We need a mobile robot that drives along walls and sprays them with disinfectant, built on a floor-scrubber base. The buyer is an integrator who fits each one to a single customer's site, mostly hospitals, and we expect about 20 a year. It has to wet a wall from the floor up to 1.9 m, on either side, without turning round. It carries 35 litres of water-thin, chlorine-free disinfectant and sprays it at 3 bar. Some rooms need another agent, so give it at least 8 litres of a second one. It should also scrub floors now and then with the site's own 270 mm disc brushes, which have three studs on an 80 mm circle and a steel ring. Staff mop up behind it.

It must fit through doors and into lifts: 1.2 m wide, 1.4 m long and 2.0 m high at most, and no more than 230 kg filled. The floors are level, but there are open stairwells and people about, so work to ISO 13850 and ISO 3691-4. I want at least 1 m/s between jobs and four hours of spraying rounds on a charge. Refilling in between is fine. The site's chargers are 24 V. Curtains will snag the spray gear, so it must take a 40 N pull at the top.

The integrator's people will add and move sensors up there and don't want to drill for that. One person has to be able to get at the batteries with the main liquid still on board, lifting nothing over 25 kg. And if it dies in a corridor, staff must be able to push it away.

## Design

**What the wall, the door and the stairs ask for**

I budget 145 kg dry, or 180 kg with 35 litres. The tally of pieces runs higher, at an estimated 167 kg dry, so I work the loads at 202 kg. A full canister adds another 10 kg, or 5 %, which the margins below cover. If hard braking unloads the rear, each drive wheel carries 202 × 9.81 / 2 = 990 N.

A 110° fan tip held 300 mm from the wall, with its fan upright, covers 2 × 300 × tan 55° = 857 mm. That sets how far apart the tips may stand. The stairs set the braking distance, and a snag at 1.75 m sets the tube that carries the tips.

**Layout choices**

| Question | Chosen | Alternative | Why it loses |
|---|---|---|---|
| Reaching 1.9 m | five fixed tips a side | one tip on a lifting mast | needs three passes of 857 mm |
| Wheels | drive axle, two casters behind | another caster pair ahead | takes the brushes' room, and can lift the drive wheels at a threshold |
| Battery access | top tips back on a hinge | top lifts off | about 30 kg, over the 25 kg limit |
| Tip carrier | 22 × 1 copper tube | 15 × 1 copper tube | about 340 MPa at a tip's hole under 40 N; half-hard tube breaks at 250 MPa |

The batteries stand between axle and casters, 66 mm above the floor. The main tank wraps round their well, so it stays full while they are changed.

**Two booms and 3 bar**

The tips stand at 192, 768, 1,086, 1,404 and 1,722 mm. At 300 mm from the wall, the top fan reaches 1,722 + 428 = 2,150 mm. The widest gap, 576 mm, is well inside one fan's 857 mm.

Each tip passes 0.4 L/min, so all ten take 4 L/min from a 5 L/min pump. A relief valve holds 3 bar and returns the surplus to the pump's inlet. One side uses 2 L/min, so 35 litres last 17 minutes of continuous spray. Normally closed solenoid valves choose side and height. A hand valve selects the main tank or a 10 litre canister.

With 40 N at its top, the boom's weakest section is the 8 mm hole at 1,086 mm. There the moment is 40 × 0.666 = 26.6 N·m, and the stress about 117 MPa. Copper lets me solder the elbow and plug.

**Driving, and stopping before the stairs**

- **Torque:** rolling at 3 % takes 59 N, and accelerating at 0.5 m/s² takes 101 N. That is 160 × 0.115 / 2 = 9.2 N·m a wheel. The motor and 32:1 reducer give 0.64 × 32 × 0.94 = 19 N·m.
- **Speed:** 3,000 / 32 = 94 rpm on a 230 mm wheel is 1.1 m/s.
- **Bearings:** two 6004s sit 27 mm apart, and the wheel's middle is 51.5 mm beyond the outer one. That one carries 990 × 78.5 / 27 = 2.9 kN, against a static rating of about 5 kN.
- **Shaft:** 990 × 51.5 = 51 N·m on 20 mm gives 65 MPa, reversed at each turn. The step at the bearing about doubles it, to 130 MPa; C45 endures about 250 MPa.
- **Braking:** the spring brakes give 2 × 0.8 × 32 / 0.115 = 445 N. From 1.1 m/s that stops 202 kg in about 0.28 m, plus reaction, if the tyres grip; on a wetted floor the distance has to be measured. The front floor sensors look 450 mm ahead of the axle.

The driver limits the drives to 25 N·m, or 435 N together. I estimate that 620 N would lift the casters with the liquid run forward. This margin is the price of having no wheel ahead of the axle. With 30 N·m, or 522 N together, it would be 620 / 522 = 1.19, too thin for an estimate. The spring brakes' 445 N now stop it hardest, and that margin, 620 / 445 = 1.39, has to be tested by emergency stops with 35 litres aboard.

**A brush deck that rides on its brushes**

The deck hangs on 150 mm parallel links. An actuator pulls a 115 mm lever through a slotted eye, so it can only lift; lowered, the deck rests on its brushes. Deck and brushes weigh about 13 kg, which needs 128 × 150 / 115 = 167 N of the actuator's 500 N. Each hub takes the three studs and holds the steel ring with three magnets. The brushes come off for spraying.

**A top that one person can open**

Two slotted rails carry the upper moulding, control box, frame, canister and console. They hinge on two steel posts at the rear and rest on two more, which pass through shafts in the plastic. With the canister out and two star knobs undone, the top tips back 65°. Two gas struts nearly balance it when shut: compressed, they push with an estimated 197 N each, and 2 × 197 × 0.342 = 135 N·m, against an estimated 138 N·m. One has a locking tube that holds the top open.

**Pieces for twenty robots a year**

| Pieces | Material | Process | What it asks of the shape |
|---|---|---|---|
| Tanks, bumper, front cover | HDPE, 4 to 5 mm | rotational moulding; drilling, routing | rounded edges, even walls, slotted fixings |
| Tank lid, rear cover | ABS, 3 mm | vacuum forming, trimming | one open side |
| Chassis, brush deck | S235, 2 to 4 mm sheet; tube and bar | laser, bending, sawing, turning; welding, powder coat | pivots reamed after welding |
| Box, console, trays | 5052-H32, 2 to 4 mm | laser, bending, powder coat; box and console welded | flat blanks |
| Axle housings, caps, hubs | 6061-T6 | turning, milling | bearing seats in one bore |
| Wheel shafts | C45 | turning, milling | both keyseats on one side |
| Pins, seal sleeves | stainless 303 | turning | plain diameters |
| Rails and arms | 6063-T6 slotted profile | sawing, drilling | straight lengths |
| Booms | copper | sawing, drilling | all holes on one side |
| Sensor shoes | PA12 | nylon powder printing | small blocks |

Rotational moulding suits hollow tanks at this volume, but shrinkage varies. The farthest tank bolt is 576 mm from the common middle, so 1 % moves it 5.8 mm. Its slot allows 7 mm either way round a 12 mm spacer.

**Bought parts, leads and hoses**

I buy the gearmotors with brakes and encoders, wheels, casters, actuator, struts, pump, valves, lidar, sonars and safety controller. Two 12 V, 75 Ah batteries give 1,800 Wh. Pump, five valves, computers, lidar, screen, brakes and contactors take about 190 W, and driving about 95 W. Four hours need 1,140 Wh.

The stop circuit removes wheel torque, applies the brakes and opens two contactors in series. Leads to the top pass close to the hinge axis, so opening it hardly changes their length. The pump sits behind a welded partition, away from the electronics.

**Assembly and service**

1. Weld and coat the chassis, then ream the pivots and fit links, actuator, casters and bench-built drives.
2. Fit batteries and electrics, bumper, main tank, brush deck and front cover.
3. Hang the upper moulding on its rails, pin the hinge, and fit the struts with the top open.
4. Add box, frame, pressure-tested booms, console, hoses and canister. Two spare nuts a side go into the front rail before its arms; the model neither draws nor lists these four, so they are ordered on top.

With the top open, a wheel comes off through its arch. The strainer stands outside the box, where its bowl can be unscrewed.

**Check against the brief**

| Target | Verdict |
|---|---|
| Wall to 1.9 m, either side | met on geometry: 2,150 mm at 300 mm distance; wetting to be tested |
| 35 litres, and 8 of a second agent | met: full switch at 35 litres; 10 litre canister |
| 3 bar | to be tested at the top tips |
| Site's brushes | the stud circle and the 300 mm between spindles fit; stud size, steel ring and brush height to be checked |
| 1.2 × 1.4 × 2.0 m | met: 1,038 mm over the tips, about 1,270 mm long, 1,752 mm high |
| 230 kg filled | estimated 202 kg, or 212 kg with the canister full; to be weighed. The 145 kg dry budget is exceeded |
| 1 m/s | met: 1.1 m/s |
| Four hours, 24 V | not shown: 1,140 Wh is 63 % of nominal charge, but worn lead-acid batteries give only about 1,220 Wh at this draw. The safety-rated scanners' draw comes on top, so the batteries must be sized anew, then tested with them. Scrubbing shortens it. The socket takes 24 V, 20 A; the buyer must confirm the chargers' plug and lead-acid setting |
| 40 N at the top | met against breaking in the tube: 117 MPa of 250 MPa; lasting bend at the hole, and clamps, to be tested |
| Sensors without drilling | met for mounting: slotted rails. The arms take new nuts at their open front ends; the front rail's ends are closed, so its spare nuts go in before the arms. Not met for leads: the box needs spare glands, and its computer more than its two sensor ports, both taken |
| Battery access, 25 kg | met: each battery weighs 22.5 kg; the canister must come out first |
| Pushed when dead | one lever frees both brakes; the force to push it is to be tested |
| ISO 13850, ISO 3691-4 | not met yet: no safety-rated scanner is fitted, which ISO 3691-4 may require, and the guards against stairs fall short; the margin against tipping is to be tested, and the rest to be assessed |

Weak spots, all still open:

- The tips stand about 150 mm outside the bumper on each side, so an obstacle can hit them without pressing a safety edge.
- The bumper's nose gives only about 2 mm before it meets its edge. Speed near people must therefore depend on the lidar and sonars. These aren't safety-rated, so safety-rated scanners must stop the robot for anyone in its way, across the full 1,038 mm over the tips, in both directions and in turns. Their number and places have to be worked out, and they will raise the price.
- Only the right arm has a wall sensor. On the left the robot relies on its side sonars, so that arm must get one too.
- The front floor sensors stand 150 mm from the middle, the drive wheels about 300 mm. A stair edge met at 45° leaves only about 300 mm to stop in, so stairwells must also be closed off in the robot's map. A map can be wrong, so floor sensors must also watch each drive wheel's own track, farther ahead than the 0.28 m plus reaction. The rounded nose is narrower there than the wheels' tracks, so they must look outward from it, past the brushes; their places have to be worked out.
- Backwards, the rear floor sensors lead the casters by 70 mm, but one of them by only about 25 mm after a turn on the spot. Stopping from 0.3 m/s takes 50 mm, so they must move farther back.
- Copper and brass rule out chlorine, and each new agent needs a soak test. The buyer has yet to name the second agent; if it holds chlorine, booms and elbows need another material.

**Not yet fit for open stairs and busy corridors**

The model that follows lacks the scanners, the floor sensors for the wheels' tracks and enough lead on the rear ones. All three hold up its release.

design.py (build123d, millimetres) builds the pieces and their assembly, and ends with product, the parts list, where each made piece names the folder of its shop programs. Part 1 of 5:

FILE: design.py
"""Wall-spraying disinfection robot on a scrubber base. The front is -y, the robot's right is -x, the origin lies under the drive axle."""
import math
from functools import cache

from build123d import *


SIDES = (-1, 1)
UP, DOWN, AHEAD, ASTERN, LEFT, RIGHT = (0, 0, 1), (0, 0, -1), (0, -1, 0), (0, 1, 0), (1, 0, 0), (-1, 0, 0)
CUT = Mode.SUBTRACT
PITCH = {3: 0.5, 4: 0.7, 5: 0.8, 6: 1.0, 8: 1.25}
CLEAR = {3: 3.4, 4: 4.5, 5: 5.5, 6: 6.6, 8: 9.0}
LEAD_IN, WASHER = 0.5, 1.6
EDGE_BREAK = 0.3  # milled on the open cut edges of the large sheet pieces before they are coated, and not drawn
WIDE_WASHER = {6: (22, 6.6, 2), 8: (28, 9, 3)}  # ISO 7094: outside, inside, thickness
SQUEEZE = 0.3  # a side, of what is pushed into rubber and of a seal in its hole
CLINCH_HOLE, WELD_NUT_HOLE = {4: 5.4, 6: 8.7}, 10.5  # DIN 929 M8 centres in its hole by a collar

# ---- Mouldings, as plan sections from the bottom up:
# z, rise behind the wheel, front, rear, half widths at nose, waist and tail, bow of the front, corner radii at front and rear, blend
BUMPER = [
    (40, 0, -505, 686, 210, 322, 340, 50, 150, 40, 0),
    (40, 0, -535, 716, 242, 353, 372, 56, 180, 70, 12),
    (252, 32, -526, 708, 233, 344, 363, 56, 180, 70, 18),
    (266, 18, -462, 670, 243, 339, 326, 40, 140, 50, 14),
    (352, -68, -458, 640, 240, 320, 296, 40, 140, 50, 13),
    (352, -68, -335, 600, 196, 272, 258, 26, 90, 30, 11),
    (356, 0, -290, 500, 130, 180, 170, 20, 60, 30, 11),
    (356, 0, -250, 460, 90, 140, 130, 14, 40, 20, 0),
]
TANK = [
    (260, 0, -322, 610, 218, 263, 273, 18, 50, 20, 0),
    (260, 0, -352, 640, 248, 293, 303, 20, 80, 35, 16),
    (599, 0, -364, 652, 272, 308, 316, 20, 80, 35, 12),
    (613, 0, -363, 648, 270, 296, 305, 20, 80, 35, 10),
    (700, 0, -350, 646, 264, 294, 303, 20, 80, 35, 120),
    (880, 0, -213, 642, 250, 283, 300, 24, 90, 35, 14),
    (880, 0, -183, 612, 220, 253, 270, 20, 60, 20, 0),
]
UPPER = [
    (670, 0, -300, 626, 232, 268, 288, 18, 50, 20, 0),
    (670, 0, -330, 656, 262, 298, 318, 20, 80, 35, 14),
    (800, 0, -286, 650, 250, 289, 312, 24, 90, 35, 40),
    (868, 0, -203, 646, 240, 277, 305, 24, 90, 35, 14),
    (880, 0, -184, 620, 237, 268, 279, 24, 90, 35, 10),
    (945, 0, -58, 610, 230, 243, 266, 20, 80, 35, 30),
    (945, 0, 0, 566, 186, 197, 222, 14, 40, 20, 0),
]
COVER = [
    (355, 0, -428, 0, 206, 256, 290, 34, 100, 15, 0),
    (355, 0, -458, 30, 236, 287, 322, 40, 140, 40, 9),
    (384, 0, -477, 32, 242, 289, 324, 36, 110, 40, 18),
    (661, 0, -392, 26, 274, 298, 314, 24, 70, 40, 11),
    (661, 0, -362, -4, 244, 268, 284, 22, 45, 15, 0),
]
RISE_FROM, RISE_TO = 200, 340
TANK_WALL, UPPER_WALL, BUMPER_WALL, COVER_WALL, PANEL_WALL = 5, 4, 5, 4, 3
TANK_BOTTOM, TANK_BELT, UPPER_TOP = TANK[0][0], TANK[2][0], UPPER[-1][0]
BUMPER_TOP, BUMPER_LEDGE = BUMPER[4][0], BUMPER[4][0] + BUMPER[4][1]
COVER_BOTTOM, COVER_TOP = COVER[0][0], COVER[-1][0]

# Seat between the two tanks, and the seam strip on the nose's slope
SEAT_CORNER, SEAT_SLOPE, NOSE_SLOPE, SEAT_RADIUS = (-125, 706), 4.5, 48, 20
STRIP_THICK, TANK_EDGE = 10, 9
NOSE_GAP = STRIP_THICK + 2  # set by sliding the upper tank along its rails
SEAT_GAP = 8  # the upper tank hangs clear of its seat, however both mouldings shrink and grow with heat
SCOOP_Y, SCOOP_Z, SCOOP_RADIUS, SCOOP_DRAFT = -438, 730, 170, 5
WELL = (226, -159, 554)  # half width, front, rear of the battery well
DOME, DOME_TOP = (215, -10, 595), 800  # hollow under the upper tank
HATCH_Y, HATCH_D = -120, 140
CHIMNEY, CHIMNEY_Y, CHIMNEY_DRAFT = (46, 282), 397, 1.5  # two moulded shafts: the frame posts and the gas struts rise through them, and they vent the batteries' well
LID_HALF, LID_REAR, LID_GAP = 236, -4, 0.3
LID_LEG = [(LID_HALF, 16, 10), (262, 4, 0)]  # a narrow leg runs on down the seam at each side: x, height over the strip, radius
LID_SCREW, LID_SLOT = (110, -46), (CLEAR[6] + 3, CLEAR[6])  # slots under the washers take the scatter of the tank's shrinkage
INSERT = {6: (10, 16, 11), 8: (12, 20, 14)}  # knurled inserts, set hot into blind moulded sockets: diameter and depth of the socket, length of the insert
INSERT_WALL, INSERT_ROOT = 1.12, (1.5, 0.5)  # the mould's hot pin gathers a thicker wall; the fill at its root in the main and the upper tank

# Bumper: (x, y, corner radius) of its top opening, and its lower edge
BUMPER_OPENING = [(56.5, -504, 10.5), (56.5, -476, 3), (73, -476, 10.5), (73, -365, 5), (150, -363, 300), (254, -352, 80), (279, -200, 500),
                  (294, -60, 500), (307, 100, 500), (315, 260, 500), (314, 645, 35), (217, 645, 5), (217, 694, 10.5), (171, 694, 10.5), (171, 645, 5),
                  (54, 645, 5), (54, 688, 12)]
BUMPER_HEM, SKIRT_HEM, TAIL_HEM = 185, 104, 178
BUMPER_EDGE = [(-600, BUMPER_HEM, 0), (-108, BUMPER_HEM, 20), (-62, 242, 70), (90, 242, 70), (146, 165, 90), (146, SKIRT_HEM, 8),
               (389, SKIRT_HEM, 15), (405, 140, 60), (470, TAIL_HEM, 60), (800, TAIL_HEM, 0)]  # the arch stands 12 clear of the tread, so that a wheel comes off through it
SONAR_Z, SONAR_HOLE = 220, 40
SONAR_FRONT_X, SONAR_SIDE_Y = (79, 185), (-396, -236, 477)
SONAR_REAR, SONAR_CORNER_Y = (100, 232), 346  # x and z in the tail; the corner ones look out at 45 degrees from that y
REAR_EDGE, REAR_EDGE_Z, REAR_EDGE_STUDS, REAR_EDGE_LEAD = (580, 20, 26), 193, (-200, 0, 200), 250  # safety edge across the tail
LAMP_Y, LAMP_HOLE = 556, 28
BUFFER, BUFFER_HOLE = (110, -435), 6  # the front cover stands on two rubber buffers

# Front and rear covers
COVER_EDGE = [(-296, COVER_TOP), (-88, COVER_BOTTOM)]
COVER_TOP_OPENING = [(130, -358, 600), (269, -344, 84), (283, -200, 0)]
COVER_FLOOR_OPENING = [(73, -490, 0), (73, -438, 5), (215, -418, 120), (272, -262, 300), (302, -60, 0)]
LIDAR_NOTCH_TOP = 374
COVER_SCREW, COVER_SPACER = (-289, 485), 13
REAR_COVER_Z, REAR_COVER_FRONT, REAR_COVER_GAP = (286, 468), 205, 0.3
REAR_COVER_SCREWS, REAR_COVER_HOLE = [(x, z) for x in (-220, 220) for z in (325, 430)], 11  # oversize for the tank's shrinkage
OUTLET, BRUSH_OUTLET = (-255, 588), (60, -305)  # in the floor
OUTLET_DROP, OUTLET_CLEARANCE = 36, 50  # of its ports under the boss; its opening in the deck
DRAIN_CLIP_Z, DRAIN_STAND = 570, 24
DRAIN_NOTCH, DRAIN_NOTCH_Z = ((OUTLET[0], 690), 30, 100, 12), 206  # in deck and bumper: the drain hose swings down through it, below the tank's floor
PORT_HOLE, PORT_BOSS, PORT_CLEARANCE = 27, (36, 8), 44  # spin-welded bosses: hole, flange, opening in what lies over it
HALF_INCH, FILLER_THREAD = (20.96, 1.814), (47.8, 2.309)  # G1/2 and G1 1/2
LEVEL_SWITCHES = [(-120, 312), (-120, 420)]  # reserve at 10 litres, full at 35
FILLER, FILLER_LIP = (110, 350), LEVEL_SWITCHES[1][1] + 15  # the upturned spout shows the level, and runs over only above the full switch
FILLER_HOLE, FILLER_BOSS, FILLER_CLEARANCE, SPOUT_OUT = 48, (62, 3), 70, 42
VENT = (110, 650)
SADDLE, SADDLE_Z, SADDLE_SCREW_X = (56, 20, 18), 520, 41  # inside width, length and height
SADDLE_SLOT = (CLEAR[6] + 2, CLEAR[6])  # in both feet, for the scatter of the tank's shrinkage

# ---- Chassis
THIN, MEDIUM, THICK = 2, 3, 4
DECK_Z = TANK_BOTTOM - MEDIUM
SIDE_X = 210  # outer face of the side plates
DECK_OUTLINE = [(53, -496, 5), (53, -460, 5), (71, -452, 5), (71, -425, 5), (165, -420, 30), (217, -404, 8), (245, -335, 60), (288, -130, 100), (288, 604, 10), (328, 604, 8),
                (328, 660, 10), (296, 692, 10), (126, 692, 5), (126, 676, 5), (74, 676, 5), (74, 692, 5)]
DECK_WINDOWS = [((0, -262), 280, 150, 20), ((0, 580), 250, 90, 20), ((-130, 76), 130, 76, 20), *[((s * 248, y), 48, 150, 20) for s in SIDES for y in (200, 380)]]  # centre, width, length, corner
# A steel bar behind the bumper's hem leads a bump into the side plates; the bumper's nose gives, and presses the safety edge that is clipped on the bar
BAR_Z, BAR_WIDTH, BAR_END = 189, 54, -352
EDGE_GAP, EDGE_DEPTH, EDGE_GRIP, EDGE_HEIGHT = 2, 10, 8, 10
BAR_INSET = BUMPER_WALL + EDGE_GAP + EDGE_DEPTH
STAY, STAY_LENGTH = (193, -374), 52  # the bumper's front screws, on stays that stand over the side plates
CLIFF, CLIFF_SCREWS, CLIFF_FRONT, CLIFF_REAR = (44, 20, 12), (34, 0), (150, -450), (316, 634)
SIDE_OUTLINE = [(-400, DECK_Z, 0), (-400, BAR_Z + THICK, 0), (BAR_END, BAR_Z + THICK, 0), (-332, 215, 10), (-280, 215, 20), (-138, 181, 20), (-120, 132, 20), (-92, 112, 15), (-75, 52, 15),
                (498, 52, 10), (522, 130, 10), (668, 130, 15), (688, 200, 8), (688, DECK_Z, 0)]
SIDE_WINDOWS = [((314, 160), 320, 134, 40), ((590, 210), 140, 60, 26)]  # centre, length, height, corner
PIN_ACCESS = 20  # in line with the lift's pivots, for the reamer and the pins
SIDE_TABS = (-250, 180, 600)
SIDE_TOOLING = [(y, 236) for y in (-340, 80, 497)]  # holes that hold the plate while its edges are broken
CABLE_TIES, CABLE_STAND, SONAR_LEAD = [(s * 120, 244) for s in SIDES], 7, 4  # push-mount ties hold the sonars' lead on the side plate, clear of the tyre
AXLE_TIE_Y, AXLE_TIE_Z = 54, (58, 108)
BRIDGE_Y, BRIDGE_Z, BRIDGE_WINDOW = (546, 656), 134, (150, 70)
CASTER_X, CASTER_Y, CASTER_TRAIL, CASTER_D, CASTER_HOLES = 140, 601, 36, 100, (80, 60)
TANK_SCREWS = [(s * x, y) for s in SIDES for x, y in ((170, -270), (262, 500))]
# The mouldings' screws are tightened on spacers in slots that point to one middle: they take 1 % of shrinkage, and let the plastic grow with heat
TANK_SLOT, TANK_MIDDLE, BUMPER_SLOT = (26, 15), (0, 280), (24, 12)
FRONT_POST, REAR_POSTS, POST_D = (150, -398), ((148, 670), (290, 670)), 16
FRONT_POST_TOP, FRONT_POST_CLEARANCE = BUMPER_TOP + 4, 36  # the front posts carry the computer alone, and pass the bumper freely
BATTERY, BATTERY_Y, BATTERY_PLAY = (260, 168, 211), (230, 398), 3  # BCI group 24
BATTERY_POST = (105, 55, 18, 14)  # from the middle, across and along; diameter, height
STRAP_X, STRAP_WIDTH, STRAP_SCREWS = 55, 40, (120, 508)
PAD_GAP, PAD_THICK, PAD_Y, PAD_Z = 9, 12, (164, 314, 464), 88  # foam on all sides takes up the batteries' tolerance
FLOOR_Y, FLOOR_Z = (BATTERY_Y[0] - BATTERY[1] / 2 - PAD_GAP, BATTERY_Y[1] + BATTERY[1] / 2 + PAD_GAP), 60
BATTERY_Z = FLOOR_Z + MEDIUM + 3
FLOOR_LIP, BATTERY_STOP_X = 45, BATTERY[0] / 2 + PAD_GAP
FLOOR_WINDOWS = [((s * x, y), *size) for s in SIDES for x, y, *size in ((60, 230, 90, 116, 20), (60, 398, 90, 116, 20), (173, 206, 44, 104, 6), (173, 388, 44, 174, 6))]
FLOOR_TOOLING = (173, 280, 113)  # holes that hold it while its edges are broken: x, y in the floor, z in the bulkhead
# Units on the deck: centre, size, screw pitches
WHEEL_DRIVER, DECK_DRIVER = ((125, -75), (140, 110, 32), (128, 90)), ((-88, -115), (84, 60, 26), (72, 0))
CONTACTOR, FUSE_BLOCK = ((-178, -85), (50, 84, 78), (0, 72)), ((-120, 0), (96, 36, 34), (84, 0))
SECOND_CONTACTOR, SAFETY_CONTROLLER, PRECHARGE = ((180, 76), *CONTACTOR[1:]), ((112, 76), (60, 100, 45), (0, 88)), ((56, 68), (22, 64, 16), (0, 52))
DECK_UNITS = [("Wheel driver", WHEEL_DRIVER), ("Deck driver", DECK_DRIVER), ("Contactor", CONTACTOR), ("Contactor", SECOND_CONTACTOR), ("Fuse block", FUSE_BLOCK),
              ("Safety controller", SAFETY_CONTROLLER), ("Precharge resistor", PRECHARGE)]
DECK_GROMMETS = {34: [(50, 5), (-45, 5), (-110, -52), (-170, 520), (-26, 664), (26, 664)], 26: [(0, -383), (150, 3)]}  # by bore
NAV_COMPUTER, NAV_Z, BULKHEAD_Y = (170, 110, 36), 465, -372

# ---- Wheels and their drives
WHEEL_D, WHEEL_WIDTH, WHEEL_FACE, RIM_D = 230, 75, 124, 176  # the face is measured from the side plate
AXLE_Z = WHEEL_D / 2
WHEEL_BOLTS, WHEEL_PCD = 6, 100
HOUSING_PCD, REDUCER_PCD, CAP_PCD = 104, 70, 50
RATIO = 32
# Turned pieces as (diameter, from, to) along the axle, 0 at the side plate
HOUSING = [(82, -6, 0), (122, 0, 10), (58, 10, 44)], [(60, -6, -2.5), (36, -2.5, 2), (42.01, 2, 44)]  # H7 for two 6004 bearings, whose standing outer rings slide in
BEARING_CAP = [(41.94, 41.2, 44), (58, 44, 53)], [(32, 41.2, 46), (35, 46, 53)]  # seat for a 25 x 35 x 7 lip seal; 0.2 of end float
WHEEL_SHAFT = [(19.96, -36, 0), (20.01, 1, 14), (25, 14, 29), (20.01, 29, 41), (19.96, 42, 97)], []
SEAL_SLEEVE = [(25, 41, 58)], [(20, 41, 58)]
WHEEL_HUB = [(44, 58, 80), (122, 80, 92), (49.9, 92, 98)], [(20, 58, 98)]
BEARING_Z, KEY_Z = (2, 29), (-20, 78)
SET_SCREW_Z, SET_SCREW_WAY = -13, (-1, 1, 0)  # in the reducer's output hub
KEY_WIDTH, KEY_LENGTH, KEY_FLOOR, KEY_ROOF = 6, 25, 6.5, 12.8  # DIN 6885 A

# ---- Brush deck and its lift
DECK_AT, DECK_SKEW, PLATE_Z, SPINDLE_U = (-47, -238), 11.5, 72, 150
PLATE_OUTLINE = [(207, -127, 3), (255, -10, 30), (235, 70, 30), (-90, 70, 30), (-150, 96, 30), (-240, 96, 25), (-256, -25, 80), (-186, -92, 6), (-164, -127, 4)]
GEAR_CASE_PCD, RIB_V, RIB_U = 80, -84, (-92, 204)
FEED_PIPES, INLET, WATER_VALVE = [(-214, 70), (205, 55)], (-142, -92), (42, 30)  # one pipe to each brush
FEED_PIPE_HEIGHT = 110  # ends behind the bumper's hem and stays under the side sonar when the deck is up
BRUSH_HUB = [(110, -28, -10)], [(30, -28, -20), (20, -20, -10)]  # measured from the plate's top
PIVOT_Y, LINK_LENGTH, LINK_Z, LEVER, ACTUATOR_LENGTH = -100, 150, (215, 155), 115, 195
LIFT_RANGE = (-9, 31)  # of the actuator's rod: the deck goes 12 up and 40 down
FLOAT = LIFT_RANGE[1] - LIFT_RANGE[0]  # slot in the rod's eye: the rod can only lift, and the lowered deck rides on its brushes by its own weight
ROD_EYE = 18.4  # across its flats
LINK_X, FORK_X = 10.5, 37  # inner faces of the link cheeks and of the forks
LINK_SLEEVE = [(18, -35.5, 35.5)], [(12, -35.5, 35.5)]
PIN_D, PIN_HEAD, PIN_GROOVE, PIN_GROOVE_WIDTH = 9.95, 16, 8, 1.05  # DIN 6799 8
PIN_END_ROOM = 1.3  # between a welded, coated fork and its pin's clip

# ---- Lidar
LIDAR_Y, LIDAR_PLATE, LIDAR_PLATE_THICK, LIDAR_PCD = -466, 110, 18, 64
LIDAR_CORNER_HOLES, CORNER_SINK, SENSOR_SINK = 44, (11, 7), (8, 6)  # counterbores: diameter, depth
HOOD = (69, -446, -404)  # half width, front, back

# ---- Spray frame, box and booms
RAIL = 30  # 30 series, slot 8
FRONT_RAIL_Y, RAIL_Z, REAR_RAIL_Y = -17, 985, 40
BOX_HALF, BOX_Y, BOX_TOP = 219, (2, 240), 1218
REAR_RAIL_Z, FRAME_TOP = UPPER_TOP + RAIL / 2, UPPER_TOP + RAIL
BOX_FLOOR, BOX_RIM, GASKET = FRAME_TOP + THIN, BOX_TOP - 2, 3  # the floor lies on the rails, behind a skirt; the rim squeezes the lid's foam by a third
ARM_X, ARM_Y, MID_ARM_LENGTH = 436, (-294, -4), 200
REAR_RAIL_LENGTH, HANDLE_LENGTH, HANDLE_Z = 996, 490, 1083
BRACKET_LEG, BRACKET_HOLE, BRACKET_X = 30, 19, 120
TIE_BLOCK_X, TIE_BLOCK_WIDTH, RAIL_THREAD, ARM_SINK = 370, 40, 20, (14, 9.5)
BOX_LID_SCREWS, BOX_LID_FLANGE = [(y, 1209) for y in (18, 224)], 18
LID_SCREW_X, LEDGE_SCREW_Y, LEDGE = (-100, 0, 100), 22, (124, 32)  # screws in the rear flange, and in a ledge behind the front; its far end and rear edge
STITCH_PITCH, STITCH_SLOT = 11, 4
WET_X, WET_Z, PARTITION_X = -165, 1162, -114
PUMP_Y, PUMP_SCREWS = 120, [(y, z) for y in (94, 146) for z in (1045, 1115)]
LOOM_EXITS, WRAP_D = [(-12, 1024), (172, 1022)], 23
LOOM_D, LOOM_SEAT, SENSOR_GLAND = 10, 14, (-46, 1024)  # the right loom is one sheathed cable; its wrap ends in the cap of its gland, that far from the wall
BOX_DRAIN, BOX_DRAIN_BORE = (195, 195), 4
GROMMET_WALL, GROMMET_LIP = 3, 1.5
GLANDS = [(x, 1045) for x in (138, 166, 194)]  # screen, CAN, power; beside the canister
PARTITION_GROMMETS, LEAD_BORE = [(60, 1100), (160, 1190)], 14
SCUPPER = (120, 30, 6)  # y, width, height of the wet side's drain, in the side wall
ANTENNAS = [(-208, 160), (-182, 160)]
BOARD, BOARD_AT, BOARD_HOLES, BOARD_THICK, BOARD_CORNER = (170, 100), (115, 118), (160, 90), 1.6, 2
SPRAY_COMPUTER, CONVERTER = ((-45, 115), (116, 90, 48), (106, 76)), ((-62, 200), (90, 44, 24), (80, 0))
TERMINALS = ((33, 205), (90, 36, 30), (80, 0))
USB_X = -10.6  # the controller's socket, in the board's rear edge, with the floor free behind it
TEE_AT, CLIP_X, CLIP_SCREW = (-8, -14, 1106), 120, 20
CANISTER, CANISTER_AT, CANISTER_NECK = (216, 170, 333), (10, 355), (-40, 30, 265)
STAND_Y, STAND_TOP, STAND_HALF, STAND_SLOPE, STAND_SHELF = 462, 1236, 110, 28, 290
STAND_FOOT, STAND_CORNER = (174, 472, 575), 12  # half width, front, rear
STAND_BEND = 1.5 * THICK  # inside radius of both bends
CHEEK_X, CHEEK_SADDLE = 101, (535, 1036)  # inner face of the stand's cheeks
STAND_SCREW_Y, HANDLE_SCREW_X, SCREEN, SCREEN_S, BUTTON_S = (487, 560), 80, (410, 215, 26), 112, 256
BOOM_X, BOOM_Y, BOOM_Z, BOOM_D, BOOM_WALL = 430, 9, (153, 1750), 22, 1  # EN 1057 tube 22 x 1, half hard: good for 60 N at the tip
STATIONS = [(192, 1), (768, -1), (1086, 1), (1404, -1), (1722, -1)]  # height, and whether the valve stands or hangs
SADDLE_HOLE, VALVE_X, CAP_X = 8, 34, 56
CLIP_WIRE, CLIP_HALF, CLIP_Z = 1.6, 7, 3  # the wire clip in a valve's neck
SADDLE_SLIT, SADDLE_LUG = 1.2, (18.5, 7)  # between the halves of a nozzle's saddle; its screws' distance from the middle, and their seat
CLAMP, CLAMP_Z, CLAMP_SCREW_X, CLAMP_SLIT, CLAMP_CORNER = (56, 32, 35), 934, 19, 2, 3
CLAMP_BORE = BOOM_D + 0.1
BOOM_PLUG = [(19.9, -10, 0), (22, 0, 2)], []
ELBOW_Z, ELBOW_TURN = 143, 50
HOSE_D, HOSE_BORE, BARB = 18, 12, 22
SHOE, SHOE_SCREWS = (36, 110, 10), (12, 98)

# ---- The top tips open over the battery well. Two rails carry all of it, on two steel hinge posts and two steel frame posts
TOP_RAIL_X, TOP_RAIL_Y = 159, (REAR_RAIL_Y + RAIL / 2, 692)
HINGE_Y, HINGE_Z = 672, REAR_RAIL_Z
HINGE_POST, HINGE_POST_TOP, HINGE_PIN_HALF = (30, 2), HINGE_Z + 24, 30.5  # square tube and its wall
HINGE_SLEEVE, SLEEVE_HOLE = ([(17.9, -18, 18)], [(12, -18, 18)]), 18  # welded through the post, so that each bush bears over its whole length
HINGE_POST_X = TOP_RAIL_X + RAIL / 2 + 1.5 + HINGE_SLEEVE[0][0][2]  # the flange of a bush lies between sleeve and rail
FRAME_POST, FRAME_POST_Y, POST_PLUG = (25, 2), 280, ([(20.9, -16, 0), (25, 0, 6)], [])  # round tube and its wall
KNOB_LENGTH, KNOB_TURNS = 45, 10
# Two gas struts carry the top. Their damped pistons end its travel, and the right one's locking tube then drops in behind its case as a stay.
STRUT_Y, STRUT_LENGTH, STRUT_STROKE, STRUT_FORCE = 330, 985, 400, 160
STRUT_D, STRUT_BORE, STRUT_ROD, STRUT_GLAND, STRUT_EYE = 22, 18, 10, 15, (18, 10, 32)  # the eye's diameter, width and reach
STRUT_CASE = STRUT_LENGTH - STRUT_STROKE - STRUT_EYE[2]  # from its eye to its mouth
CLEVIS, CLEVIS_BASE, CLEVIS_PIN, CLEVIS_SLOT, CLEVIS_CORNER = (2 * (LINK_X + THICK), 56, 33), 10, 22, 10.5, 3
CLEVIS_SCREWS, CLEVIS_SINK = (0, 40), (11, 9.5)  # pitches; counterbore in the rail
STRUT_FOOT, STRUT_HEAD = TANK_BOTTOM + CLEVIS_PIN, UPPER_TOP - CLEVIS_PIN
TO_FOOT, TO_HEAD = (Vector(STRUT_Y - HINGE_Y, z - HINGE_Z) for z in (STRUT_FOOT, STRUT_HEAD))
HINGE_OPEN = math.degrees(math.acos((TO_FOOT.length ** 2 + TO_HEAD.length ** 2 - STRUT_LENGTH ** 2) / (2 * TO_FOOT.length * TO_HEAD.length))) - TO_FOOT.get_angle(TO_HEAD)
STRUT_TRAVEL = STRUT_LENGTH - (STRUT_HEAD - STRUT_FOOT)
# The upper tank hangs on four angles, which slide along the rails and are slotted across them
HANGER_X, HANGER_Y, HANGER, HANGER_SLOT = 120, (100, 560), (42, 30, 26), (17, 12)  # its inserts; an angle's reach, width and height
TOP_PLATE_Y, TOP_PLATE_SCREW_Y = (244, 456), (STRUT_Y, 435)
BOX_SCREWS = [(s * x, y) for s in SIDES for x, y in ((190, REAR_RAIL_Y), (TOP_RAIL_X, 215))]
PANEL_Y, PANEL_Z, ISOLATOR, RELEASE = HINGE_Y + HINGE_POST[0] / 2, (690, 800), (-90, 755), (90, 765)
RELEASE_PIVOT, RELEASE_SWING, RELEASE_SCREWS = 16, 90, (44, 0)


# ======== Features that many pieces share
def at(point, z=UP, x=None):
    return Location(Plane(origin=point, z_dir=z, x_dir=x))


def polar(radius, angle):
    return radius * math.cos(math.radians(angle)), radius * math.sin(math.radians(angle))


def on_circle(pcd, count, start=0):
    return [polar(pcd / 2, start + 360 * k / count) for k in range(count)]


def on_grid(pitches, centre=(0, 0)):
    return sorted({(centre[0] + i * pitches[0] / 2, centre[1] + j * pitches[1] / 2) for i in SIDES for j in SIDES})


def both_sides(half):
    return half + [(-x, *rest) for x, *rest in reversed(half)]


def rod(d, start, way, length, mode=Mode.ADD):
    with Locations(at(start, way)):
        Cylinder(d / 2, length, align=(Align.CENTER, Align.CENTER, Align.MIN), mode=mode)


def block(x, y, z, mode=Mode.ADD):
    with Locations((min(x), min(y), min(z))):
        Box(abs(x[1] - x[0]), abs(y[1] - y[0]), abs(z[1] - z[0]), align=Align.MIN, mode=mode)


def holes(d, points, z, depth):
    with Locations(*[(x, y, z) for x, y in points]):
        Cylinder(d / 2, depth, align=(Align.CENTER, Align.CENTER, Align.MIN), mode=CUT)


def circles(d, points):
    with Locations(*points):
        Circle(d / 2, mode=CUT)


def windows(rows):
    for centre, *size in rows:
        with Locations(centre):
            RectangleRounded(*size, mode=CUT)


def slots(size, points, middle, mode=CUT):
    """Each points to the middle."""
    for x, y in points:
        with Locations((x, y)):
            SlotOverall(*size, rotation=math.degrees(math.atan2(y - middle[1], x - middle[0])), mode=mode)


def rounded(corners):
    """A face from (x, y, radius) corners."""
    with BuildSketch() as face:
        with BuildLine():
            Polyline(*[c[:2] for c in corners], close=True)
        make_face()
        for x, y, radius in corners:
            if radius:
                fillet(face.vertices().sort_by_distance((x, y, 0))[0], radius)
    return face.sketch


def folded(line, thickness, radius):
    """The section of bent sheet along its middle line, with one inside radius."""
    points = [Vector(*p) for p in line]
    ways = [(b - a).normalized() for a, b in zip(points, points[1:])]
    sides = {1: [], -1: []}
    for point, before, after in zip(points, ways[:1] + ways, ways + ways[-1:]):
        mitre = Vector(-(before + after).Y, (before + after).X) * (thickness / 2 / (1 + before.dot(after)))
        turn = before.cross(after).Z
        for side, corners in sides.items():
            corner = point + mitre * side
            corners.append((corner.X, corner.Y, 0 if abs(turn) < 1e-6 else radius + thickness * (turn * side < 0)))
    return rounded(sides[1] + sides[-1][::-1])


def spun(profile, mode=Mode.ADD):
    """Revolves (radius, z) corners about Z."""
    with BuildSketch(Plane.XZ) as section:
        with BuildLine():
            Polyline(*profile, close=True)
        make_face()
    revolve(section.sketch, Axis.Z, mode=mode)


def contour(steps, inside=False):
    """(radius, z) along stepped diameters, with a lead-in chamfer on every exposed corner."""
    sign, points = -1 if inside else 1, []
    for k, (d, start, end) in enumerate(steps):
        for z, way, other in ((start, 1, k - 1), (end, -1, k + 1)):
            exposed = not 0 <= other < len(steps) or sign * (d - steps[other][0]) > 3 * LEAD_IN
            points += [(d / 2 - sign * LEAD_IN, z), (d / 2, z + way * LEAD_IN)][::way] if exposed else [(d / 2, z)]
    return points


def turned(outside, bore=()):
    spun(contour(outside) + (contour(bore, True) if bore else [(0, outside[0][1]), (0, outside[-1][2])])[::-1])


def tap_drill_depth(size, depth):
    return depth + 3 * PITCH[size]


def tapped(size, depth, start, way):
    """A blind thread, with its tap drill's run-out and point."""
    core, deep = size - PITCH[size], tap_drill_depth(size, depth)
    rod(size, start, way, depth, CUT)
    rod(core, start, way, deep, CUT)
    with Locations(at(Vector(start) + Vector(way) * deep, way)):
        Cone(core / 2, 0, 0.3 * core, align=(Align.CENTER, Align.CENTER, Align.MIN), mode=CUT)


def hexagon(across_flats, z, height):
    with BuildSketch(Plane.XY.offset(z)) as outline:
        RegularPolygon(across_flats / 2, 6, major_radius=False)
    extrude(outline.sketch, height)


def pad(size, z, height, radius, centre=(0, 0), mode=Mode.ADD):
    with BuildSketch(Plane.XY.offset(z)) as outline:
        with Locations(centre):
            RectangleRounded(size[0], size[1], radius)
    extrude(outline.sketch, height, mode=mode)


def keyseat(z, length, floor=KEY_FLOOR):
    with BuildSketch(Plane.YZ.offset(floor)) as outline:
        with Locations((0, z)):
            SlotOverall(length, KEY_WIDTH, rotation=90)
    extrude(outline.sketch, KEY_WIDTH, mode=CUT)


def keyway(z):
    block((0, KEY_ROOF), (-KEY_WIDTH / 2, KEY_WIDTH / 2), z, CUT)


def barb(start, way):
    rod(HOSE_BORE, start, way, BARB)
    with Locations(at(Vector(start) + Vector(way) * (BARB - 2), way)):
        Cone(HOSE_BORE / 2 + 0.6, HOSE_BORE / 2, 4)


# ======== Sculpted bodies
def plan_outline(front, rear, nose, waist, tail, bow, r_front, r_rear):
    """A bowed front, two crowned sides and a straight back, with rounded corners."""
    with BuildSketch() as outline:
        with BuildLine():
            ThreePointArc((-nose, front + bow), (0, front), (nose, front + bow))
            for side in SIDES:
                ThreePointArc((side * nose, front + bow), (side * waist, front + 0.4 * (rear - front)), (side * tail, rear))
            Line((-tail, rear), (tail, rear))
        make_face()
        fillet(outline.vertices().sort_by(Axis.Y)[:2], r_front)
        fillet(outline.vertices().sort_by(Axis.Y)[-2:], r_rear)
    return outline.wire()


@cache
def plan(z, rise, front, rear, *shape):
    """Points round one plan section, from the middle of its back."""
    outline = plan_outline(front, rear, *shape)
    bearing = lambda p: math.atan2(-p.X, (front + rear) / 2 - p.Y)
    edges = sorted(outline.edges(), key=lambda e: bearing(e @ 0.5 + Vector(0.01, 0)))
    points = sorted((e @ ((k + 0.5) / n) for e, n in zip(edges, (18, 6, 39, 12, 12, 12, 39, 6)) for k in range(n)), key=bearing)
    climb = lambda y: 0.5 - 0.5 * math.cos(math.pi * min(max((y - RISE_FROM) / (RISE_TO - RISE_FROM), 0), 1))
    return [Vector(p.X, p.Y, z + rise * climb(p.Y)) for p in points]


def hull(rows, inset=0):
    """A smooth closed body, lofted through plan sections and blended at each; inset gives the body that far inside it."""
    return lofted(tuple(rows), inset)


@cache
def lofted(rows, inset):
    rings = [plan(*row[:-1]) for row in rows]
    count, patch, knots = len(rings[0]), 12, [0]
    for a, b in zip(rings[2], rings[2][1:] + rings[2][:1]):
        knots.append(knots[-1] + (b - a).length)

    def section(points, ups):
        rounds = [(points[(i + 1) % count] - p).normalized() + (p - points[i - 1]).normalized() for i, p in enumerate(points)]
        moved = [p + way.cross(up).normalized() * inset for p, way, up in zip(points, rounds, ups)]
        moved += moved[:1]
        ways = [(moved[i % count + 1] - moved[i % count - 1 if i % count else -2]) / (2 * (knots[i % count + 1] - knots[i % count])) for i in range(0, count + 1, patch)]
        return Wire([Edge.make_spline(moved[i:i + patch + 1], ways[k:k + 2], parameters=knots[i:i + patch + 1], scale=False) for k, i in enumerate(range(0, count, patch))])

    def toward(ring, other, blend):
        return [p + (q - p) * (blend / math.hypot((q - p).length, 2.2 * blend)) for p, q in zip(ring, other)]

    faces, last = [], None
    for below, ring, above, row in zip(rings, rings[1:], rings[2:], rows[1:]):
        corners = list(zip(toward(ring, below, row[-1]), ring, toward(ring, above, row[-1])))
        blend = [section([a * (1 - t) ** 2 + p * 2 * t * (1 - t) + b * t * t for a, p, b in corners],
                         [(p - a) * (1 - t) + (b - p) * t for a, p, b in corners]) for t in (0, 0.25, 0.5, 0.75, 1)]
        faces += Shell.make_loft([last, blend[0]], ruled=True).faces() if last else [Face(blend[0])]
        faces += Shell.make_loft(blend).faces()
        last = blend[-1]
    return Solid(Shell([*faces, Face(last)])).fix()


@cache
def spot(rows, start, way):
    """Where a line from inside leaves a sculpted body: a place whose z is the outward normal."""
    line = Axis(start, way)
    point, normal = max((hit for face in hull(rows).faces() for hit in face.find_intersection_points(line)), key=lambda hit: hit[0].dot(line.direction))
    return at(point, normal * math.copysign(1, normal.dot(line.direction)))


def drilled(places, d, depth=12):
    for place in places:
        with Locations(place):
            Cylinder(d / 2, 2 * depth, mode=CUT)


def bullet(radius, tip, mouth, mode=Mode.ADD):
    """Round about Z, from a flat mouth down to a domed tip."""
    with BuildSketch(Plane.XZ) as section:
        with BuildLine():
            Polyline((0, tip), (0, mouth[-1][1]), *mouth[::-1], (radius, tip + radius))
            RadiusArc((radius, tip + radius), (0, tip), radius)
        make_face()
    revolve(section.sketch, Axis.Z, mode=mode)


def insert_pockets(inserts, fill, grow=0):
    """The wall closes round each socket, and stays tight; inside, the melt fills the corner at its root."""
    for size, places in inserts.items():
        d, length, _ = INSERT[size]
        radius, root = d / 2 + grow * INSERT_WALL, -grow - fill
        with BuildPart(mode=Mode.PRIVATE) as pocket:
            bullet(radius, -length - grow, [(radius, root), (radius + 6, root + 6), (radius + 6, 3)] if grow else [(radius, 3)])
        with Locations(*places):
            add(pocket.part, mode=CUT)


def on_back(x, z):
    """A place on the main tank's flat, leaning back."""
    lean = (TANK[2][3] - TANK[1][3]) / (TANK_BELT - TANK_BOTTOM)
    return at((x, TANK[1][3] + lean * (z - TANK_BOTTOM), z), (0, 1, -lean), LEFT)


NOSE_PLANE = Plane((0, *SEAT_CORNER), LEFT, (0, math.sin(math.radians(NOSE_SLOPE)), math.cos(math.radians(NOSE_SLOPE))))


def seat_corner(nose_gap, seat_gap):
    """Where nose and seat meet, that far off each."""
    return Vector(SEAT_CORNER) + (Vector(polar(nose_gap, SEAT_SLOPE)) + Vector(polar(seat_gap, 180 - NOSE_SLOPE))) / math.sin(math.radians(NOSE_SLOPE + SEAT_SLOPE))


def above_seat(nose_gap=0, seat_gap=0, grow=0):
    """All that lies above the tanks' seat; the gaps move it off nose and seat, and grow offsets it."""
    with BuildPart() as room:
        with BuildSketch(Plane.YZ):
            corner = seat_corner(nose_gap, seat_gap)
            nose, tail = corner + Vector(polar(500, 180 - NOSE_SLOPE)), corner + Vector(polar(1000, SEAT_SLOPE))
            add(rounded([(corner.X, corner.Y, SEAT_RADIUS), (tail.X, tail.Y, 0), (tail.X, nose.Y, 0), (nose.X, nose.Y, 0)]))
            if grow:
                offset(amount=grow)
        extrude(amount=450, both=True)
    return room.part


def well_core(grow=0):
    """Narrowest at the belt, where the mould parts."""
    half, front, rear = WELL
    with BuildPart() as core:
        with BuildSketch(Plane.XY.offset(TANK_BELT)) as waist:
            with Locations((0, (front + rear) / 2)):
                RectangleRounded(2 * (half + grow), rear - front + 2 * grow, 40 + grow)
        extrude(waist.sketch, 380, both=True, taper=-1)
    return core.part


def dome_core(grow=0):
    half, front, rear = DOME
    with BuildPart() as core:
        with BuildSketch(Plane.XY.offset(DOME_TOP - 120)):
            with Locations((0, (front + rear) / 2)):
                RectangleRounded(2 * (half + grow), rear - front + 2 * grow, 45 + grow)
        extrude(amount=120 + grow, taper=3)
        fillet(core.edges().group_by(Axis.Z)[-1], 12 + grow)
    return core.part


def chimney_core(side, grow=0):
    with BuildPart() as core:
        with BuildSketch(Plane.XY.offset(DOME_TOP - 20)):
            with Locations((side * TOP_RAIL_X, CHIMNEY_Y)):
                RectangleRounded(CHIMNEY[0] + 2 * grow, CHIMNEY[1] + 2 * grow, 18 + grow)
        extrude(amount=UPPER_TOP - DOME_TOP + 40, taper=-CHIMNEY_DRAFT)
    return core.part


def scoop_core(grow=0):
    with BuildPart() as core:
        with Locations((0, SCOOP_Y, SCOOP_Z - grow)):
            foot = SCOOP_RADIUS + grow * (1 - math.tan(math.radians(SCOOP_DRAFT)))
            Cone(foot, foot + 160 * math.tan(math.radians(SCOOP_DRAFT)), 160, rotation=(0, 0, -90), align=(Align.CENTER, Align.CENTER, Align.MIN))
        fillet(core.edges().sort_by(Axis.Z)[0], 8 + grow)
    return core.part


def ease(body, radius):
    """Rounds every sharp edge that the seat and the cores leave on a moulded body."""
    faces = body.faces()
    pairs = [(edge, face, other) for face in faces.filter_by(GeomType.BSPLINE, reverse=True) for edge in face.edges() for other in faces if other != face and edge in other.edges()]
    fillet({edge for edge, face, other in pairs if face.normal_at(edge @ 0.5).get_angle(other.normal_at(edge @ 0.5)) > 20}, radius)


@cache
def tank_body(inset=0):
    with BuildPart() as tank:
        add(hull(TANK, inset))
        add(above_seat(grow=inset), mode=CUT)
        add(well_core(inset), mode=CUT)
        add(scoop_core(inset), mode=CUT)
        ease(tank, TANK_EDGE - inset)
        insert_pockets(tank_inserts(), INSERT_ROOT[0], inset)
    return tank.part


@cache
def upper_body(inset=0):
    with BuildPart() as tank:
        add(hull(UPPER, inset))
        add(above_seat(NOSE_GAP, SEAT_GAP, -inset), mode=Mode.INTERSECT)
        add([dome_core(inset), *[chimney_core(s, inset) for s in SIDES]], mode=CUT)
        ease(tank, TANK_EDGE - inset)
        insert_pockets(upper_inserts(), INSERT_ROOT[1], inset)
    return tank.part


def rear_cover_body(inset=0):
    """A tub that clears the tank's lower sides and lies on its back."""
    with BuildPart() as tub:
        for z, nose, tail in ((TANK_BOTTOM + inset, 305, 312), (500, 314, 320.5)):
            back = on_back(0, z).position.Y + REAR_COVER_GAP + PANEL_WALL - inset
            with BuildSketch(Plane.XY.offset(z)):
                add(rounded(both_sides([(nose - inset, 150 + inset, 20), (tail - inset, 335, 2000), (tail - inset, back, 28 - inset)])))
        loft(ruled=True)
    return tub.part


def cover_screw_places():
    return [spot(tuple(COVER), (0, *COVER_SCREW), (s, 0, 0)) for s in SIDES]


def cover_insert_places():
    """In the tank's wall, in line with the cover's screws."""
    return [Location(spot(tuple(TANK), tuple((p * Pos(Z=-40)).position), tuple(p.z_axis.direction)).position, p.orientation) for p in cover_screw_places()]


def saddle_places():
    """On the main tank's back, and on both cheeks of the console stand."""
    return [on_back(0, SADDLE_Z), *[at((s * (CHEEK_X + MEDIUM), *CHEEK_SADDLE), (s, 0, 0), UP) for s in SIDES]]


def saddle_screws(k):
    return [saddle_places()[k] * Pos(X=s * SADDLE_SCREW_X) for s in SIDES]


def port_places():
    """The two level switches, the vent, the outlet and the brush water."""
    vent = spot(tuple(TANK), (VENT[0], 0, VENT[1]), ASTERN)
    return [*[on_back(*p) for p in LEVEL_SWITCHES], vent, *[at((*p, TANK_BOTTOM), DOWN, LEFT) for p in (OUTLET, BRUSH_OUTLET)]]


DRAIN_CLIP = on_back(OUTLET[0], DRAIN_CLIP_Z) * Rot(Z=90)
DRAIN_VALVE = DRAIN_CLIP * at((-50, 0, DRAIN_STAND), RIGHT, AHEAD)


def tank_inserts():
    return {8: [at((x, y, TANK_BOTTOM), DOWN) for x, y in TANK_SCREWS], 6: [on_back(*p) for p in REAR_COVER_SCREWS] + cover_insert_places() + saddle_screws(0) + [DRAIN_CLIP * Pos(Y=-CLIP_SCREW)]}


def lid_screw_places():
    return [spot(tuple(UPPER), (s * LID_SCREW[0], LID_SCREW[1], 850), UP) for s in SIDES]


def on_top_rails(*ys):
    return [(s * TOP_RAIL_X, y) for s in SIDES for y in ys]


TRAY_SCREWS = on_grid((100, 0), CANISTER_AT)


def clevis_screws():
    return [p for centre in on_top_rails(STRUT_Y) for p in on_grid(CLEVIS_SCREWS, centre)]


def hanger_places():
    return [at((s * HANGER_X, y, UPPER_TOP), UP, (s, 0, 0)) for s in SIDES for y in HANGER_Y]


def upper_inserts():
    return {6: hanger_places() + lid_screw_places()}


def sonar_places():
    front = [spot(tuple(BUMPER), (s * x, 0, SONAR_Z), AHEAD) for s in SIDES for x in SONAR_FRONT_X]
    sides = [spot(tuple(BUMPER), (0, y, SONAR_Z), (s, 0, 0)) for s in SIDES for y in SONAR_SIDE_Y]
    corners = [spot(tuple(BUMPER), (0, SONAR_CORNER_Y, SONAR_REAR[1]), (s, 1, 0)) for s in SIDES]
    return front + sides + corners + [on_tail(*p) for p in post_points(SONAR_REAR)]


def on_tail(x, z):
    """A place on the bumper's flat, leaning tail."""
    low, high = BUMPER[1:3]
    lean = (high[3] - low[3]) / (BUMPER_LEDGE - low[0])
    return at((x, low[3] + lean * (z - low[0]), z), (0, 1, -lean), LEFT)


def rear_edge_places():
    """Its studs, and last its lead."""
    return [on_tail(x, REAR_EDGE_Z) for x in (*REAR_EDGE_STUDS, REAR_EDGE_LEAD)]


def bumper_plan(inset, z):
    """The plan of the bumper's nose at its bar, that far inside its skin, laid at z."""
    low, high = BUMPER[1:3]
    share = (BAR_Z - low[0]) / (high[0] - low[0])
    with BuildSketch(Plane.XY.offset(z)) as nose:
        add(Face(plan_outline(*[a + (b - a) * share for a, b in zip(low[2:-1], high[2:-1])])))
        offset(amount=-inset)
        with Locations((0, BAR_END)):
            Rectangle(800, 300, align=(Align.CENTER, Align.MAX), mode=Mode.INTERSECT)
    return nose.sketch


def cliff_places():
    """Each looks down, from under the bar or the deck."""
    return [at((*p, BAR_Z), DOWN, LEFT) for p in post_points(CLIFF_FRONT)] + [at((*p, DECK_Z), DOWN, AHEAD) for p in post_points(CLIFF_REAR)]


def cliff_screws(places):
    return [point(place, *p, 0)[:2] for place in places for p in on_grid(CLIFF_SCREWS)]


def lamp_places():
    return [spot(tuple(BUMPER), (0, LAMP_Y, SONAR_Z), (s, 0, 0)) for s in SIDES]


def post_points(*posts):
    return [(s * x, y) for x, y in posts for s in SIDES]


# ======== Tanks and covers, drawn where they stand
def make_main_tank():
    with BuildPart() as tank:
        add(tank_body())
        add(tank_body(TANK_WALL), mode=CUT)
        drilled(port_places(), PORT_HOLE)
        drilled([on_back(*FILLER)], FILLER_HOLE)
    return tank.part


def make_upper_tank():
    with BuildPart() as tank:
        add(upper_body())
        add(upper_body(UPPER_WALL), mode=CUT)
        holes(HATCH_D, [(0, HATCH_Y)], 850, 120)
    return tank.part


def make_cable_saddle():
    side, foot, top, end = (SADDLE[0] + THIN) / 2, THIN / 2, SADDLE[2] + THIN / 2, SADDLE_SCREW_X + 9
    with BuildPart() as saddle:
        extrude(Plane.XZ * folded(both_sides([(-end, foot), (-side, foot), (-side, top)]), THIN, THIN), SADDLE[1] / 2, both=True)
        with BuildSketch():
            slots(SADDLE_SLOT, on_grid((2 * SADDLE_SCREW_X, 0)), (0, 0), Mode.ADD)
        extrude(amount=THIN, mode=CUT)
    return saddle.part


def lid_slot_plane():
    """Through both of the lid's screws, and square to them."""
    right, left = lid_screw_places()
    return Plane((right.position + left.position) / 2, LEFT, right.z_axis.direction + left.z_axis.direction)


def lid_slots():
    with BuildSketch(lid_slot_plane()) as outlines:
        slots(LID_SLOT, on_grid((2 * LID_SCREW[0], 0)), (0, 0), Mode.ADD)
    return outlines.sketch


def make_tank_lid():
    with BuildPart() as lid:
        add(hull(UPPER, -LID_GAP - PANEL_WALL))
        add(hull(UPPER, -LID_GAP), mode=CUT)
        block((-400, 400), (-400, LID_REAR), (760, 1000), Mode.INTERSECT)
        seam = Plane(NOSE_PLANE.from_local_coords((0, 0, STRIP_THICK)), LEFT, -NOSE_PLANE.y_dir)
        extrude(seam * rounded(both_sides([(LID_HALF, 400, 0), *LID_LEG, (LID_LEG[1][0], 0, 0)])), 400, both=True, mode=Mode.INTERSECT)
        extrude(lid_slots(), 2 * PANEL_WALL, both=True, mode=CUT)
    return lid.part

def make_seam_strip():
    """Lies on the nose's slope: y runs down the slope, 0 at the seat's corner."""
    with BuildPart() as strip:
        outer = [(281, -10, 2), (271, -105, 200), (262, -158, 62), (120, -174, 900)]
        inner = [(258, -10, 2), (249, -100, 180), (242, -138, 42), (118, -152, 900)]
        extrude(rounded([*both_sides(outer), *both_sides(inner)[::-1]]), STRIP_THICK, UP)
    return strip.part


def below_bumper():
    return Plane.YZ * rounded([*BUMPER_EDGE, (800, 0, 0), (-600, 0, 0)])


def bumper_slots(z):
    with BuildSketch(Plane.XY.offset(z)) as outlines:
        slots(BUMPER_SLOT, post_points(STAY, *REAR_POSTS), (0, STAY[1]), Mode.ADD)
    return outlines.sketch


def make_bumper():
    with BuildPart() as bumper:
        add(hull(BUMPER))
        add(hull(BUMPER, BUMPER_WALL), mode=CUT)
        extrude(below_bumper(), 500, both=True, mode=CUT)
        extrude(Plane.XY.offset(235) * rounded(both_sides(BUMPER_OPENING)), 150, UP, mode=CUT)
        drilled(sonar_places(), SONAR_HOLE)
        drilled(lamp_places(), LAMP_HOLE)
        drilled(rear_edge_places(), CLEAR[6])
        holes(FRONT_POST_CLEARANCE, post_points(FRONT_POST), BUMPER_TOP - 10, 20)
        extrude(bumper_slots(BUMPER_LEDGE - 10), BUMPER_TOP - BUMPER_LEDGE + 20, UP, mode=CUT)
        pad(DRAIN_NOTCH[1:3], DRAIN_NOTCH_Z, BUMPER_LEDGE - DRAIN_NOTCH_Z + 10, DRAIN_NOTCH[3], DRAIN_NOTCH[0], CUT)
        holes(BUFFER_HOLE, post_points(BUFFER), BUMPER_TOP - 10, 20)
    return bumper.part


def behind_cover():
    """All that lies behind the front cover's slanted edge, seen from the side."""
    top, bottom = (Vector(p) for p in COVER_EDGE)
    top, bottom = top + (top - bottom) * 0.1, bottom + (bottom - top) * 0.1
    return Plane.YZ * rounded([(top.X, top.Y, 0), (bottom.X, bottom.Y, 0), (100, bottom.Y, 0), (100, top.Y, 0)])


def make_front_cover():
    with BuildPart() as cover:
        add(hull(COVER))
        add(hull(COVER, COVER_WALL), mode=CUT)
        extrude(behind_cover(), 400, both=True, mode=CUT)
        extrude(Plane.XY.offset(COVER_TOP - 20) * rounded(both_sides(COVER_TOP_OPENING)), 30, UP, mode=CUT)
        extrude(Plane.XY.offset(LIDAR_NOTCH_TOP) * rounded(both_sides(COVER_FLOOR_OPENING)), 30, DOWN, mode=CUT)
        drilled(cover_screw_places(), CLEAR[6])
    return cover.part


def make_buffer():
    stem, height = BUFFER_HOLE / 2 + SQUEEZE, COVER_BOTTOM - BUMPER_TOP
    with BuildPart() as buffer:
        spun([(0, -BUMPER_WALL - 4), (stem - 1, -BUMPER_WALL - 4), (stem + 0.6, -BUMPER_WALL), (stem, -BUMPER_WALL), (stem, 0), (6, 0), (5.5, height), (0, height)])
    return buffer.part


def make_cover_spacer():
    """Screws into the tank's insert by its stud, and takes the cover's screw."""
    with BuildPart() as spacer:
        spun([*shank(6, 10), (9, 0), (9, COVER_SPACER), (3, COVER_SPACER), (3, COVER_SPACER - 8), (0, COVER_SPACER - 8)])
    return spacer.part


def make_rear_cover():
    with BuildPart() as cover:
        add(rear_cover_body())
        add(rear_cover_body(PANEL_WALL), mode=CUT)
        block((-400, 400), (REAR_COVER_FRONT, 700), REAR_COVER_Z, Mode.INTERSECT)
        drilled([on_back(*p) for p in REAR_COVER_SCREWS], REAR_COVER_HOLE)
        drilled([on_back(*p) for p in LEVEL_SWITCHES], PORT_CLEARANCE)
        drilled([on_back(*FILLER)], FILLER_CLEARANCE)
    return cover.part


# ======== Chassis
def unit_screws(unit):
    return on_grid(unit[2], unit[0])


def make_top_deck():
    with BuildPart() as deck:
        with BuildSketch():
            add(rounded(both_sides(DECK_OUTLINE)))
            windows([((0, sum(BATTERY_Y) / 2), BATTERY[0] + 2 * BATTERY_PLAY, 2 * (BATTERY[1] + BATTERY_PLAY), 8), ((0, PIVOT_Y - 8), 44, 84, 8), DRAIN_NOTCH, *DECK_WINDOWS])
            with Locations(*[(s * (SIDE_X - THICK / 2), y) for s in SIDES for y in SIDE_TABS]):
                Rectangle(THICK + 0.2, 30.2, mode=CUT)
            for bore, points in DECK_GROMMETS.items():
                circles(bore + 2 * GROMMET_WALL, points)
            slots(TANK_SLOT, TANK_SCREWS, TANK_MIDDLE)
            circles(FRAME_POST[0] + 0.4, on_top_rails(FRAME_POST_Y))
            circles(OUTLET_CLEARANCE, [OUTLET])
            circles(CLEAR[6], post_points(FRONT_POST, *REAR_POSTS) + clevis_screws())
            circles(CLEAR[4], cliff_screws(cliff_places()[2:]))
            circles(CLINCH_HOLE[6], lidar_screws() + strap_screws())
            circles(CLINCH_HOLE[4], deck_unit_screws())
        extrude(amount=MEDIUM)
    return deck.part


def lidar_screws():
    return [(s * LIDAR_CORNER_HOLES, LIDAR_Y + LIDAR_CORNER_HOLES) for s in SIDES]


def strap_screws():
    return [(s * STRAP_X, y) for s in SIDES for y in STRAP_SCREWS]


def deck_unit_screws():
    return [p for _, unit in DECK_UNITS for p in unit_screws(unit)]


def make_side_plate():
    """x runs rearward, y upward."""
    with BuildPart() as plate:
        with BuildSketch():
            add(rounded(SIDE_OUTLINE))
            with Locations(*[(y, DECK_Z) for y in SIDE_TABS]):
                Rectangle(30, 2 * (MEDIUM - 0.5))
            windows(SIDE_WINDOWS)
            circles(CLEAR[6], SIDE_TOOLING + CABLE_TIES)
            circles(PIN_ACCESS, [(PIVOT_Y, z) for z in LINK_Z])
            circles(HOUSING[0][0][0] + 0.3, [(0, AXLE_Z)])
            circles(WELD_NUT_HOLE, [(y, AXLE_Z + z) for y, z in on_circle(HOUSING_PCD, 4, 45)])
        extrude(amount=THICK)
    return plate.part


def make_cable_tie():
    """z = 0 on the side plate; drawn tight round the lead, which lies along x."""
    neck, barb, catch = CLEAR[6] / 2 - 0.2, CLEAR[6] / 2 + 0.4, -THICK - 0.2  # the arrowhead's wings spring out behind the plate
    with BuildPart() as tie:
        spun([(0, -3), (neck - 1, -3), (neck, -2), (neck, 0), (8, 0), (4, 2), (0, 2)])
        wing = [(0.8, 0), (0.8, catch - 6.5), (1.2, catch - 6.5), (barb - 0.8, catch), (barb, catch), (1.2, catch - 9)]
        extrude(Plane.XZ * rounded(both_sides([(*corner, 0) for corner in wing])), 1.25, both=True)
        block((-2.5, 2.5), (-3, 3), (0, CABLE_STAND))
        rod(SONAR_LEAD + 3, (-2.5, 0, CABLE_STAND), LEFT, 5)
        rod(SONAR_LEAD, (-2.5, 0, CABLE_STAND), LEFT, 5, CUT)
    return tie.part


def channel(y, z, thickness, front_lip, rear_lip):
    """A cross member between the side plates, with both edges turned up."""
    front, rear, middle = y[0] - thickness / 2, y[1] + thickness / 2, z + thickness / 2
    extrude(Plane.YZ * folded([(front, z + front_lip), (front, middle), (rear, middle), (rear, z + rear_lip)], thickness, thickness), SIDE_X - THICK, both=True)


def make_axle_tie():
    """One before the axle and one behind it take the moment of the overhung wheels; x runs across, y upward."""
    with BuildPart() as tie:
        block((THICK - SIDE_X, SIDE_X - THICK), AXLE_TIE_Z, (0, THICK))
    return tie.part


def make_bumper_bar():
    with BuildPart() as bar:
        extrude(bumper_plan(BAR_INSET, 0), THICK, UP)
        extrude(bumper_plan(BAR_INSET + BAR_WIDTH, 0), THICK, UP, mode=CUT)
        holes(CLEAR[4], cliff_screws(cliff_places()[:2]), 0, THICK)
    return bar.part


def make_bumper_stay():
    """Its screw is the z axis, and its web stands toward +x."""
    web, top = SIDE_X - THICK / 2 - STAY[0], BUMPER_TOP - BUMPER_WALL
    with BuildPart() as stay:
        extrude(Plane.XZ * folded([(web, TANK_BOTTOM), (web, top - MEDIUM / 2), (-13, top - MEDIUM / 2)], MEDIUM, MEDIUM), STAY_LENGTH / 2, both=True)
        holes(CLINCH_HOLE[6], [(0, 0)], top - MEDIUM, MEDIUM)
    return stay.part


def floor_tooling():
    """In the floor, and in the bulkhead."""
    x, y, z = FLOOR_TOOLING
    return [at((s * x, y, FLOOR_Z)) for s in SIDES], [at((s * x, FLOOR_Y[0], z), AHEAD) for s in SIDES]


def make_battery_floor():
    """Its front edge rises to the deck as a bulkhead."""
    with BuildPart() as floor:
        channel(FLOOR_Y, FLOOR_Z, MEDIUM, DECK_Z - FLOOR_Z, FLOOR_LIP)
        for centre, *size, radius in FLOOR_WINDOWS:
            pad(size, FLOOR_Z, MEDIUM, radius, centre, CUT)
        with BuildSketch(Plane.XZ.offset(-FLOOR_Y[0])):
            with Locations(*[(s * 108, 180) for s in SIDES]):
                RectangleRounded(168, 110, 20)
        extrude(amount=MEDIUM, mode=CUT)
        for places in floor_tooling():
            drilled(places, CLEAR[6])
    return floor.part


def make_battery_stop():
    """x runs rearward, y upward."""
    with BuildPart() as stop:
        block((FLOOR_Y[0] + 20, FLOOR_Y[1] - 20), (FLOOR_Z + MEDIUM, FLOOR_Z + FLOOR_LIP), (0, THICK))
    return stop.part


def caster_screws():
    return [p for s in SIDES for p in on_grid(CASTER_HOLES, (s * CASTER_X, CASTER_Y))]


def make_caster_bridge():
    with BuildPart() as bridge:
        channel(BRIDGE_Y, BRIDGE_Z, THICK, 36, 36)
        holes(CLEAR[8], caster_screws(), BRIDGE_Z, THICK)
        pad(BRIDGE_WINDOW, BRIDGE_Z, THICK, 20, (0, CASTER_Y), CUT)
    return bridge.part


def make_link_fork():
    with BuildPart() as fork:
        with BuildSketch():
            add(rounded([(PIVOT_Y - 40, DECK_Z, 0), (PIVOT_Y - 18, LINK_Z[1] - 18, 14), (PIVOT_Y + 18, LINK_Z[1] - 18, 14), (PIVOT_Y + 40, DECK_Z, 0)]))
            circles(10, [(PIVOT_Y, z) for z in LINK_Z])
        extrude(amount=THICK)
    return fork.part


ACTUATOR_PIN = (PIVOT_Y + ACTUATOR_LENGTH, LINK_Z[0] + LEVER)


def make_actuator_lug():
    y, z = ACTUATOR_PIN
    with BuildPart() as lug:
        with BuildSketch():
            add(rounded([(y - 26, TANK_BOTTOM, 0), (y + 14, TANK_BOTTOM, 0), (y + 14, z + 15, 10), (y - 13, z + 15, 10)]))
            circles(10, [ACTUATOR_PIN])
        extrude(amount=THICK)
    return lug.part


FRAME_POST_Z = (FLOOR_Z + MEDIUM, UPPER_TOP - POST_PLUG[0][-1][2])


def make_frame_post():
    """Stands on the battery floor, and is welded into the deck."""
    return make_ring(FRAME_POST[0], FRAME_POST[0] - 2 * FRAME_POST[1], *FRAME_POST_Z)


def make_post_plug():
    (_, foot, _), (_, _, top) = POST_PLUG[0]
    with BuildPart() as plug:
        turned(*POST_PLUG)
        holes(8, [(0, 0)], foot, top - foot)
    return plug.part


def make_hinge_post():
    side, wall = HINGE_POST
    with BuildPart() as post:
        pad((side, side), TANK_BOTTOM, HINGE_POST_TOP - TANK_BOTTOM, 2 * wall)
        pad((side - 2 * wall, side - 2 * wall), TANK_BOTTOM, HINGE_POST_TOP - TANK_BOTTOM, wall, mode=CUT)
        rod(SLEEVE_HOLE, (-side, 0, HINGE_Z), LEFT, 2 * side, CUT)
    return post.part


def make_hinge_sleeve():
    with BuildPart() as sleeve:
        turned(*HINGE_SLEEVE)
    return sleeve.part


def make_post_cap():
    side, wall = HINGE_POST
    with BuildPart() as cap:
        pad((side, side), 0, 4, 2 * wall)
        pad((side - 2 * wall + 0.04,) * 2, -11, 11, wall + 0.02)  # a plug with crush ribs, drawn smooth
        pad((side - 5 * wall,) * 2, -11, 11, wall, mode=CUT)
    return cap.part
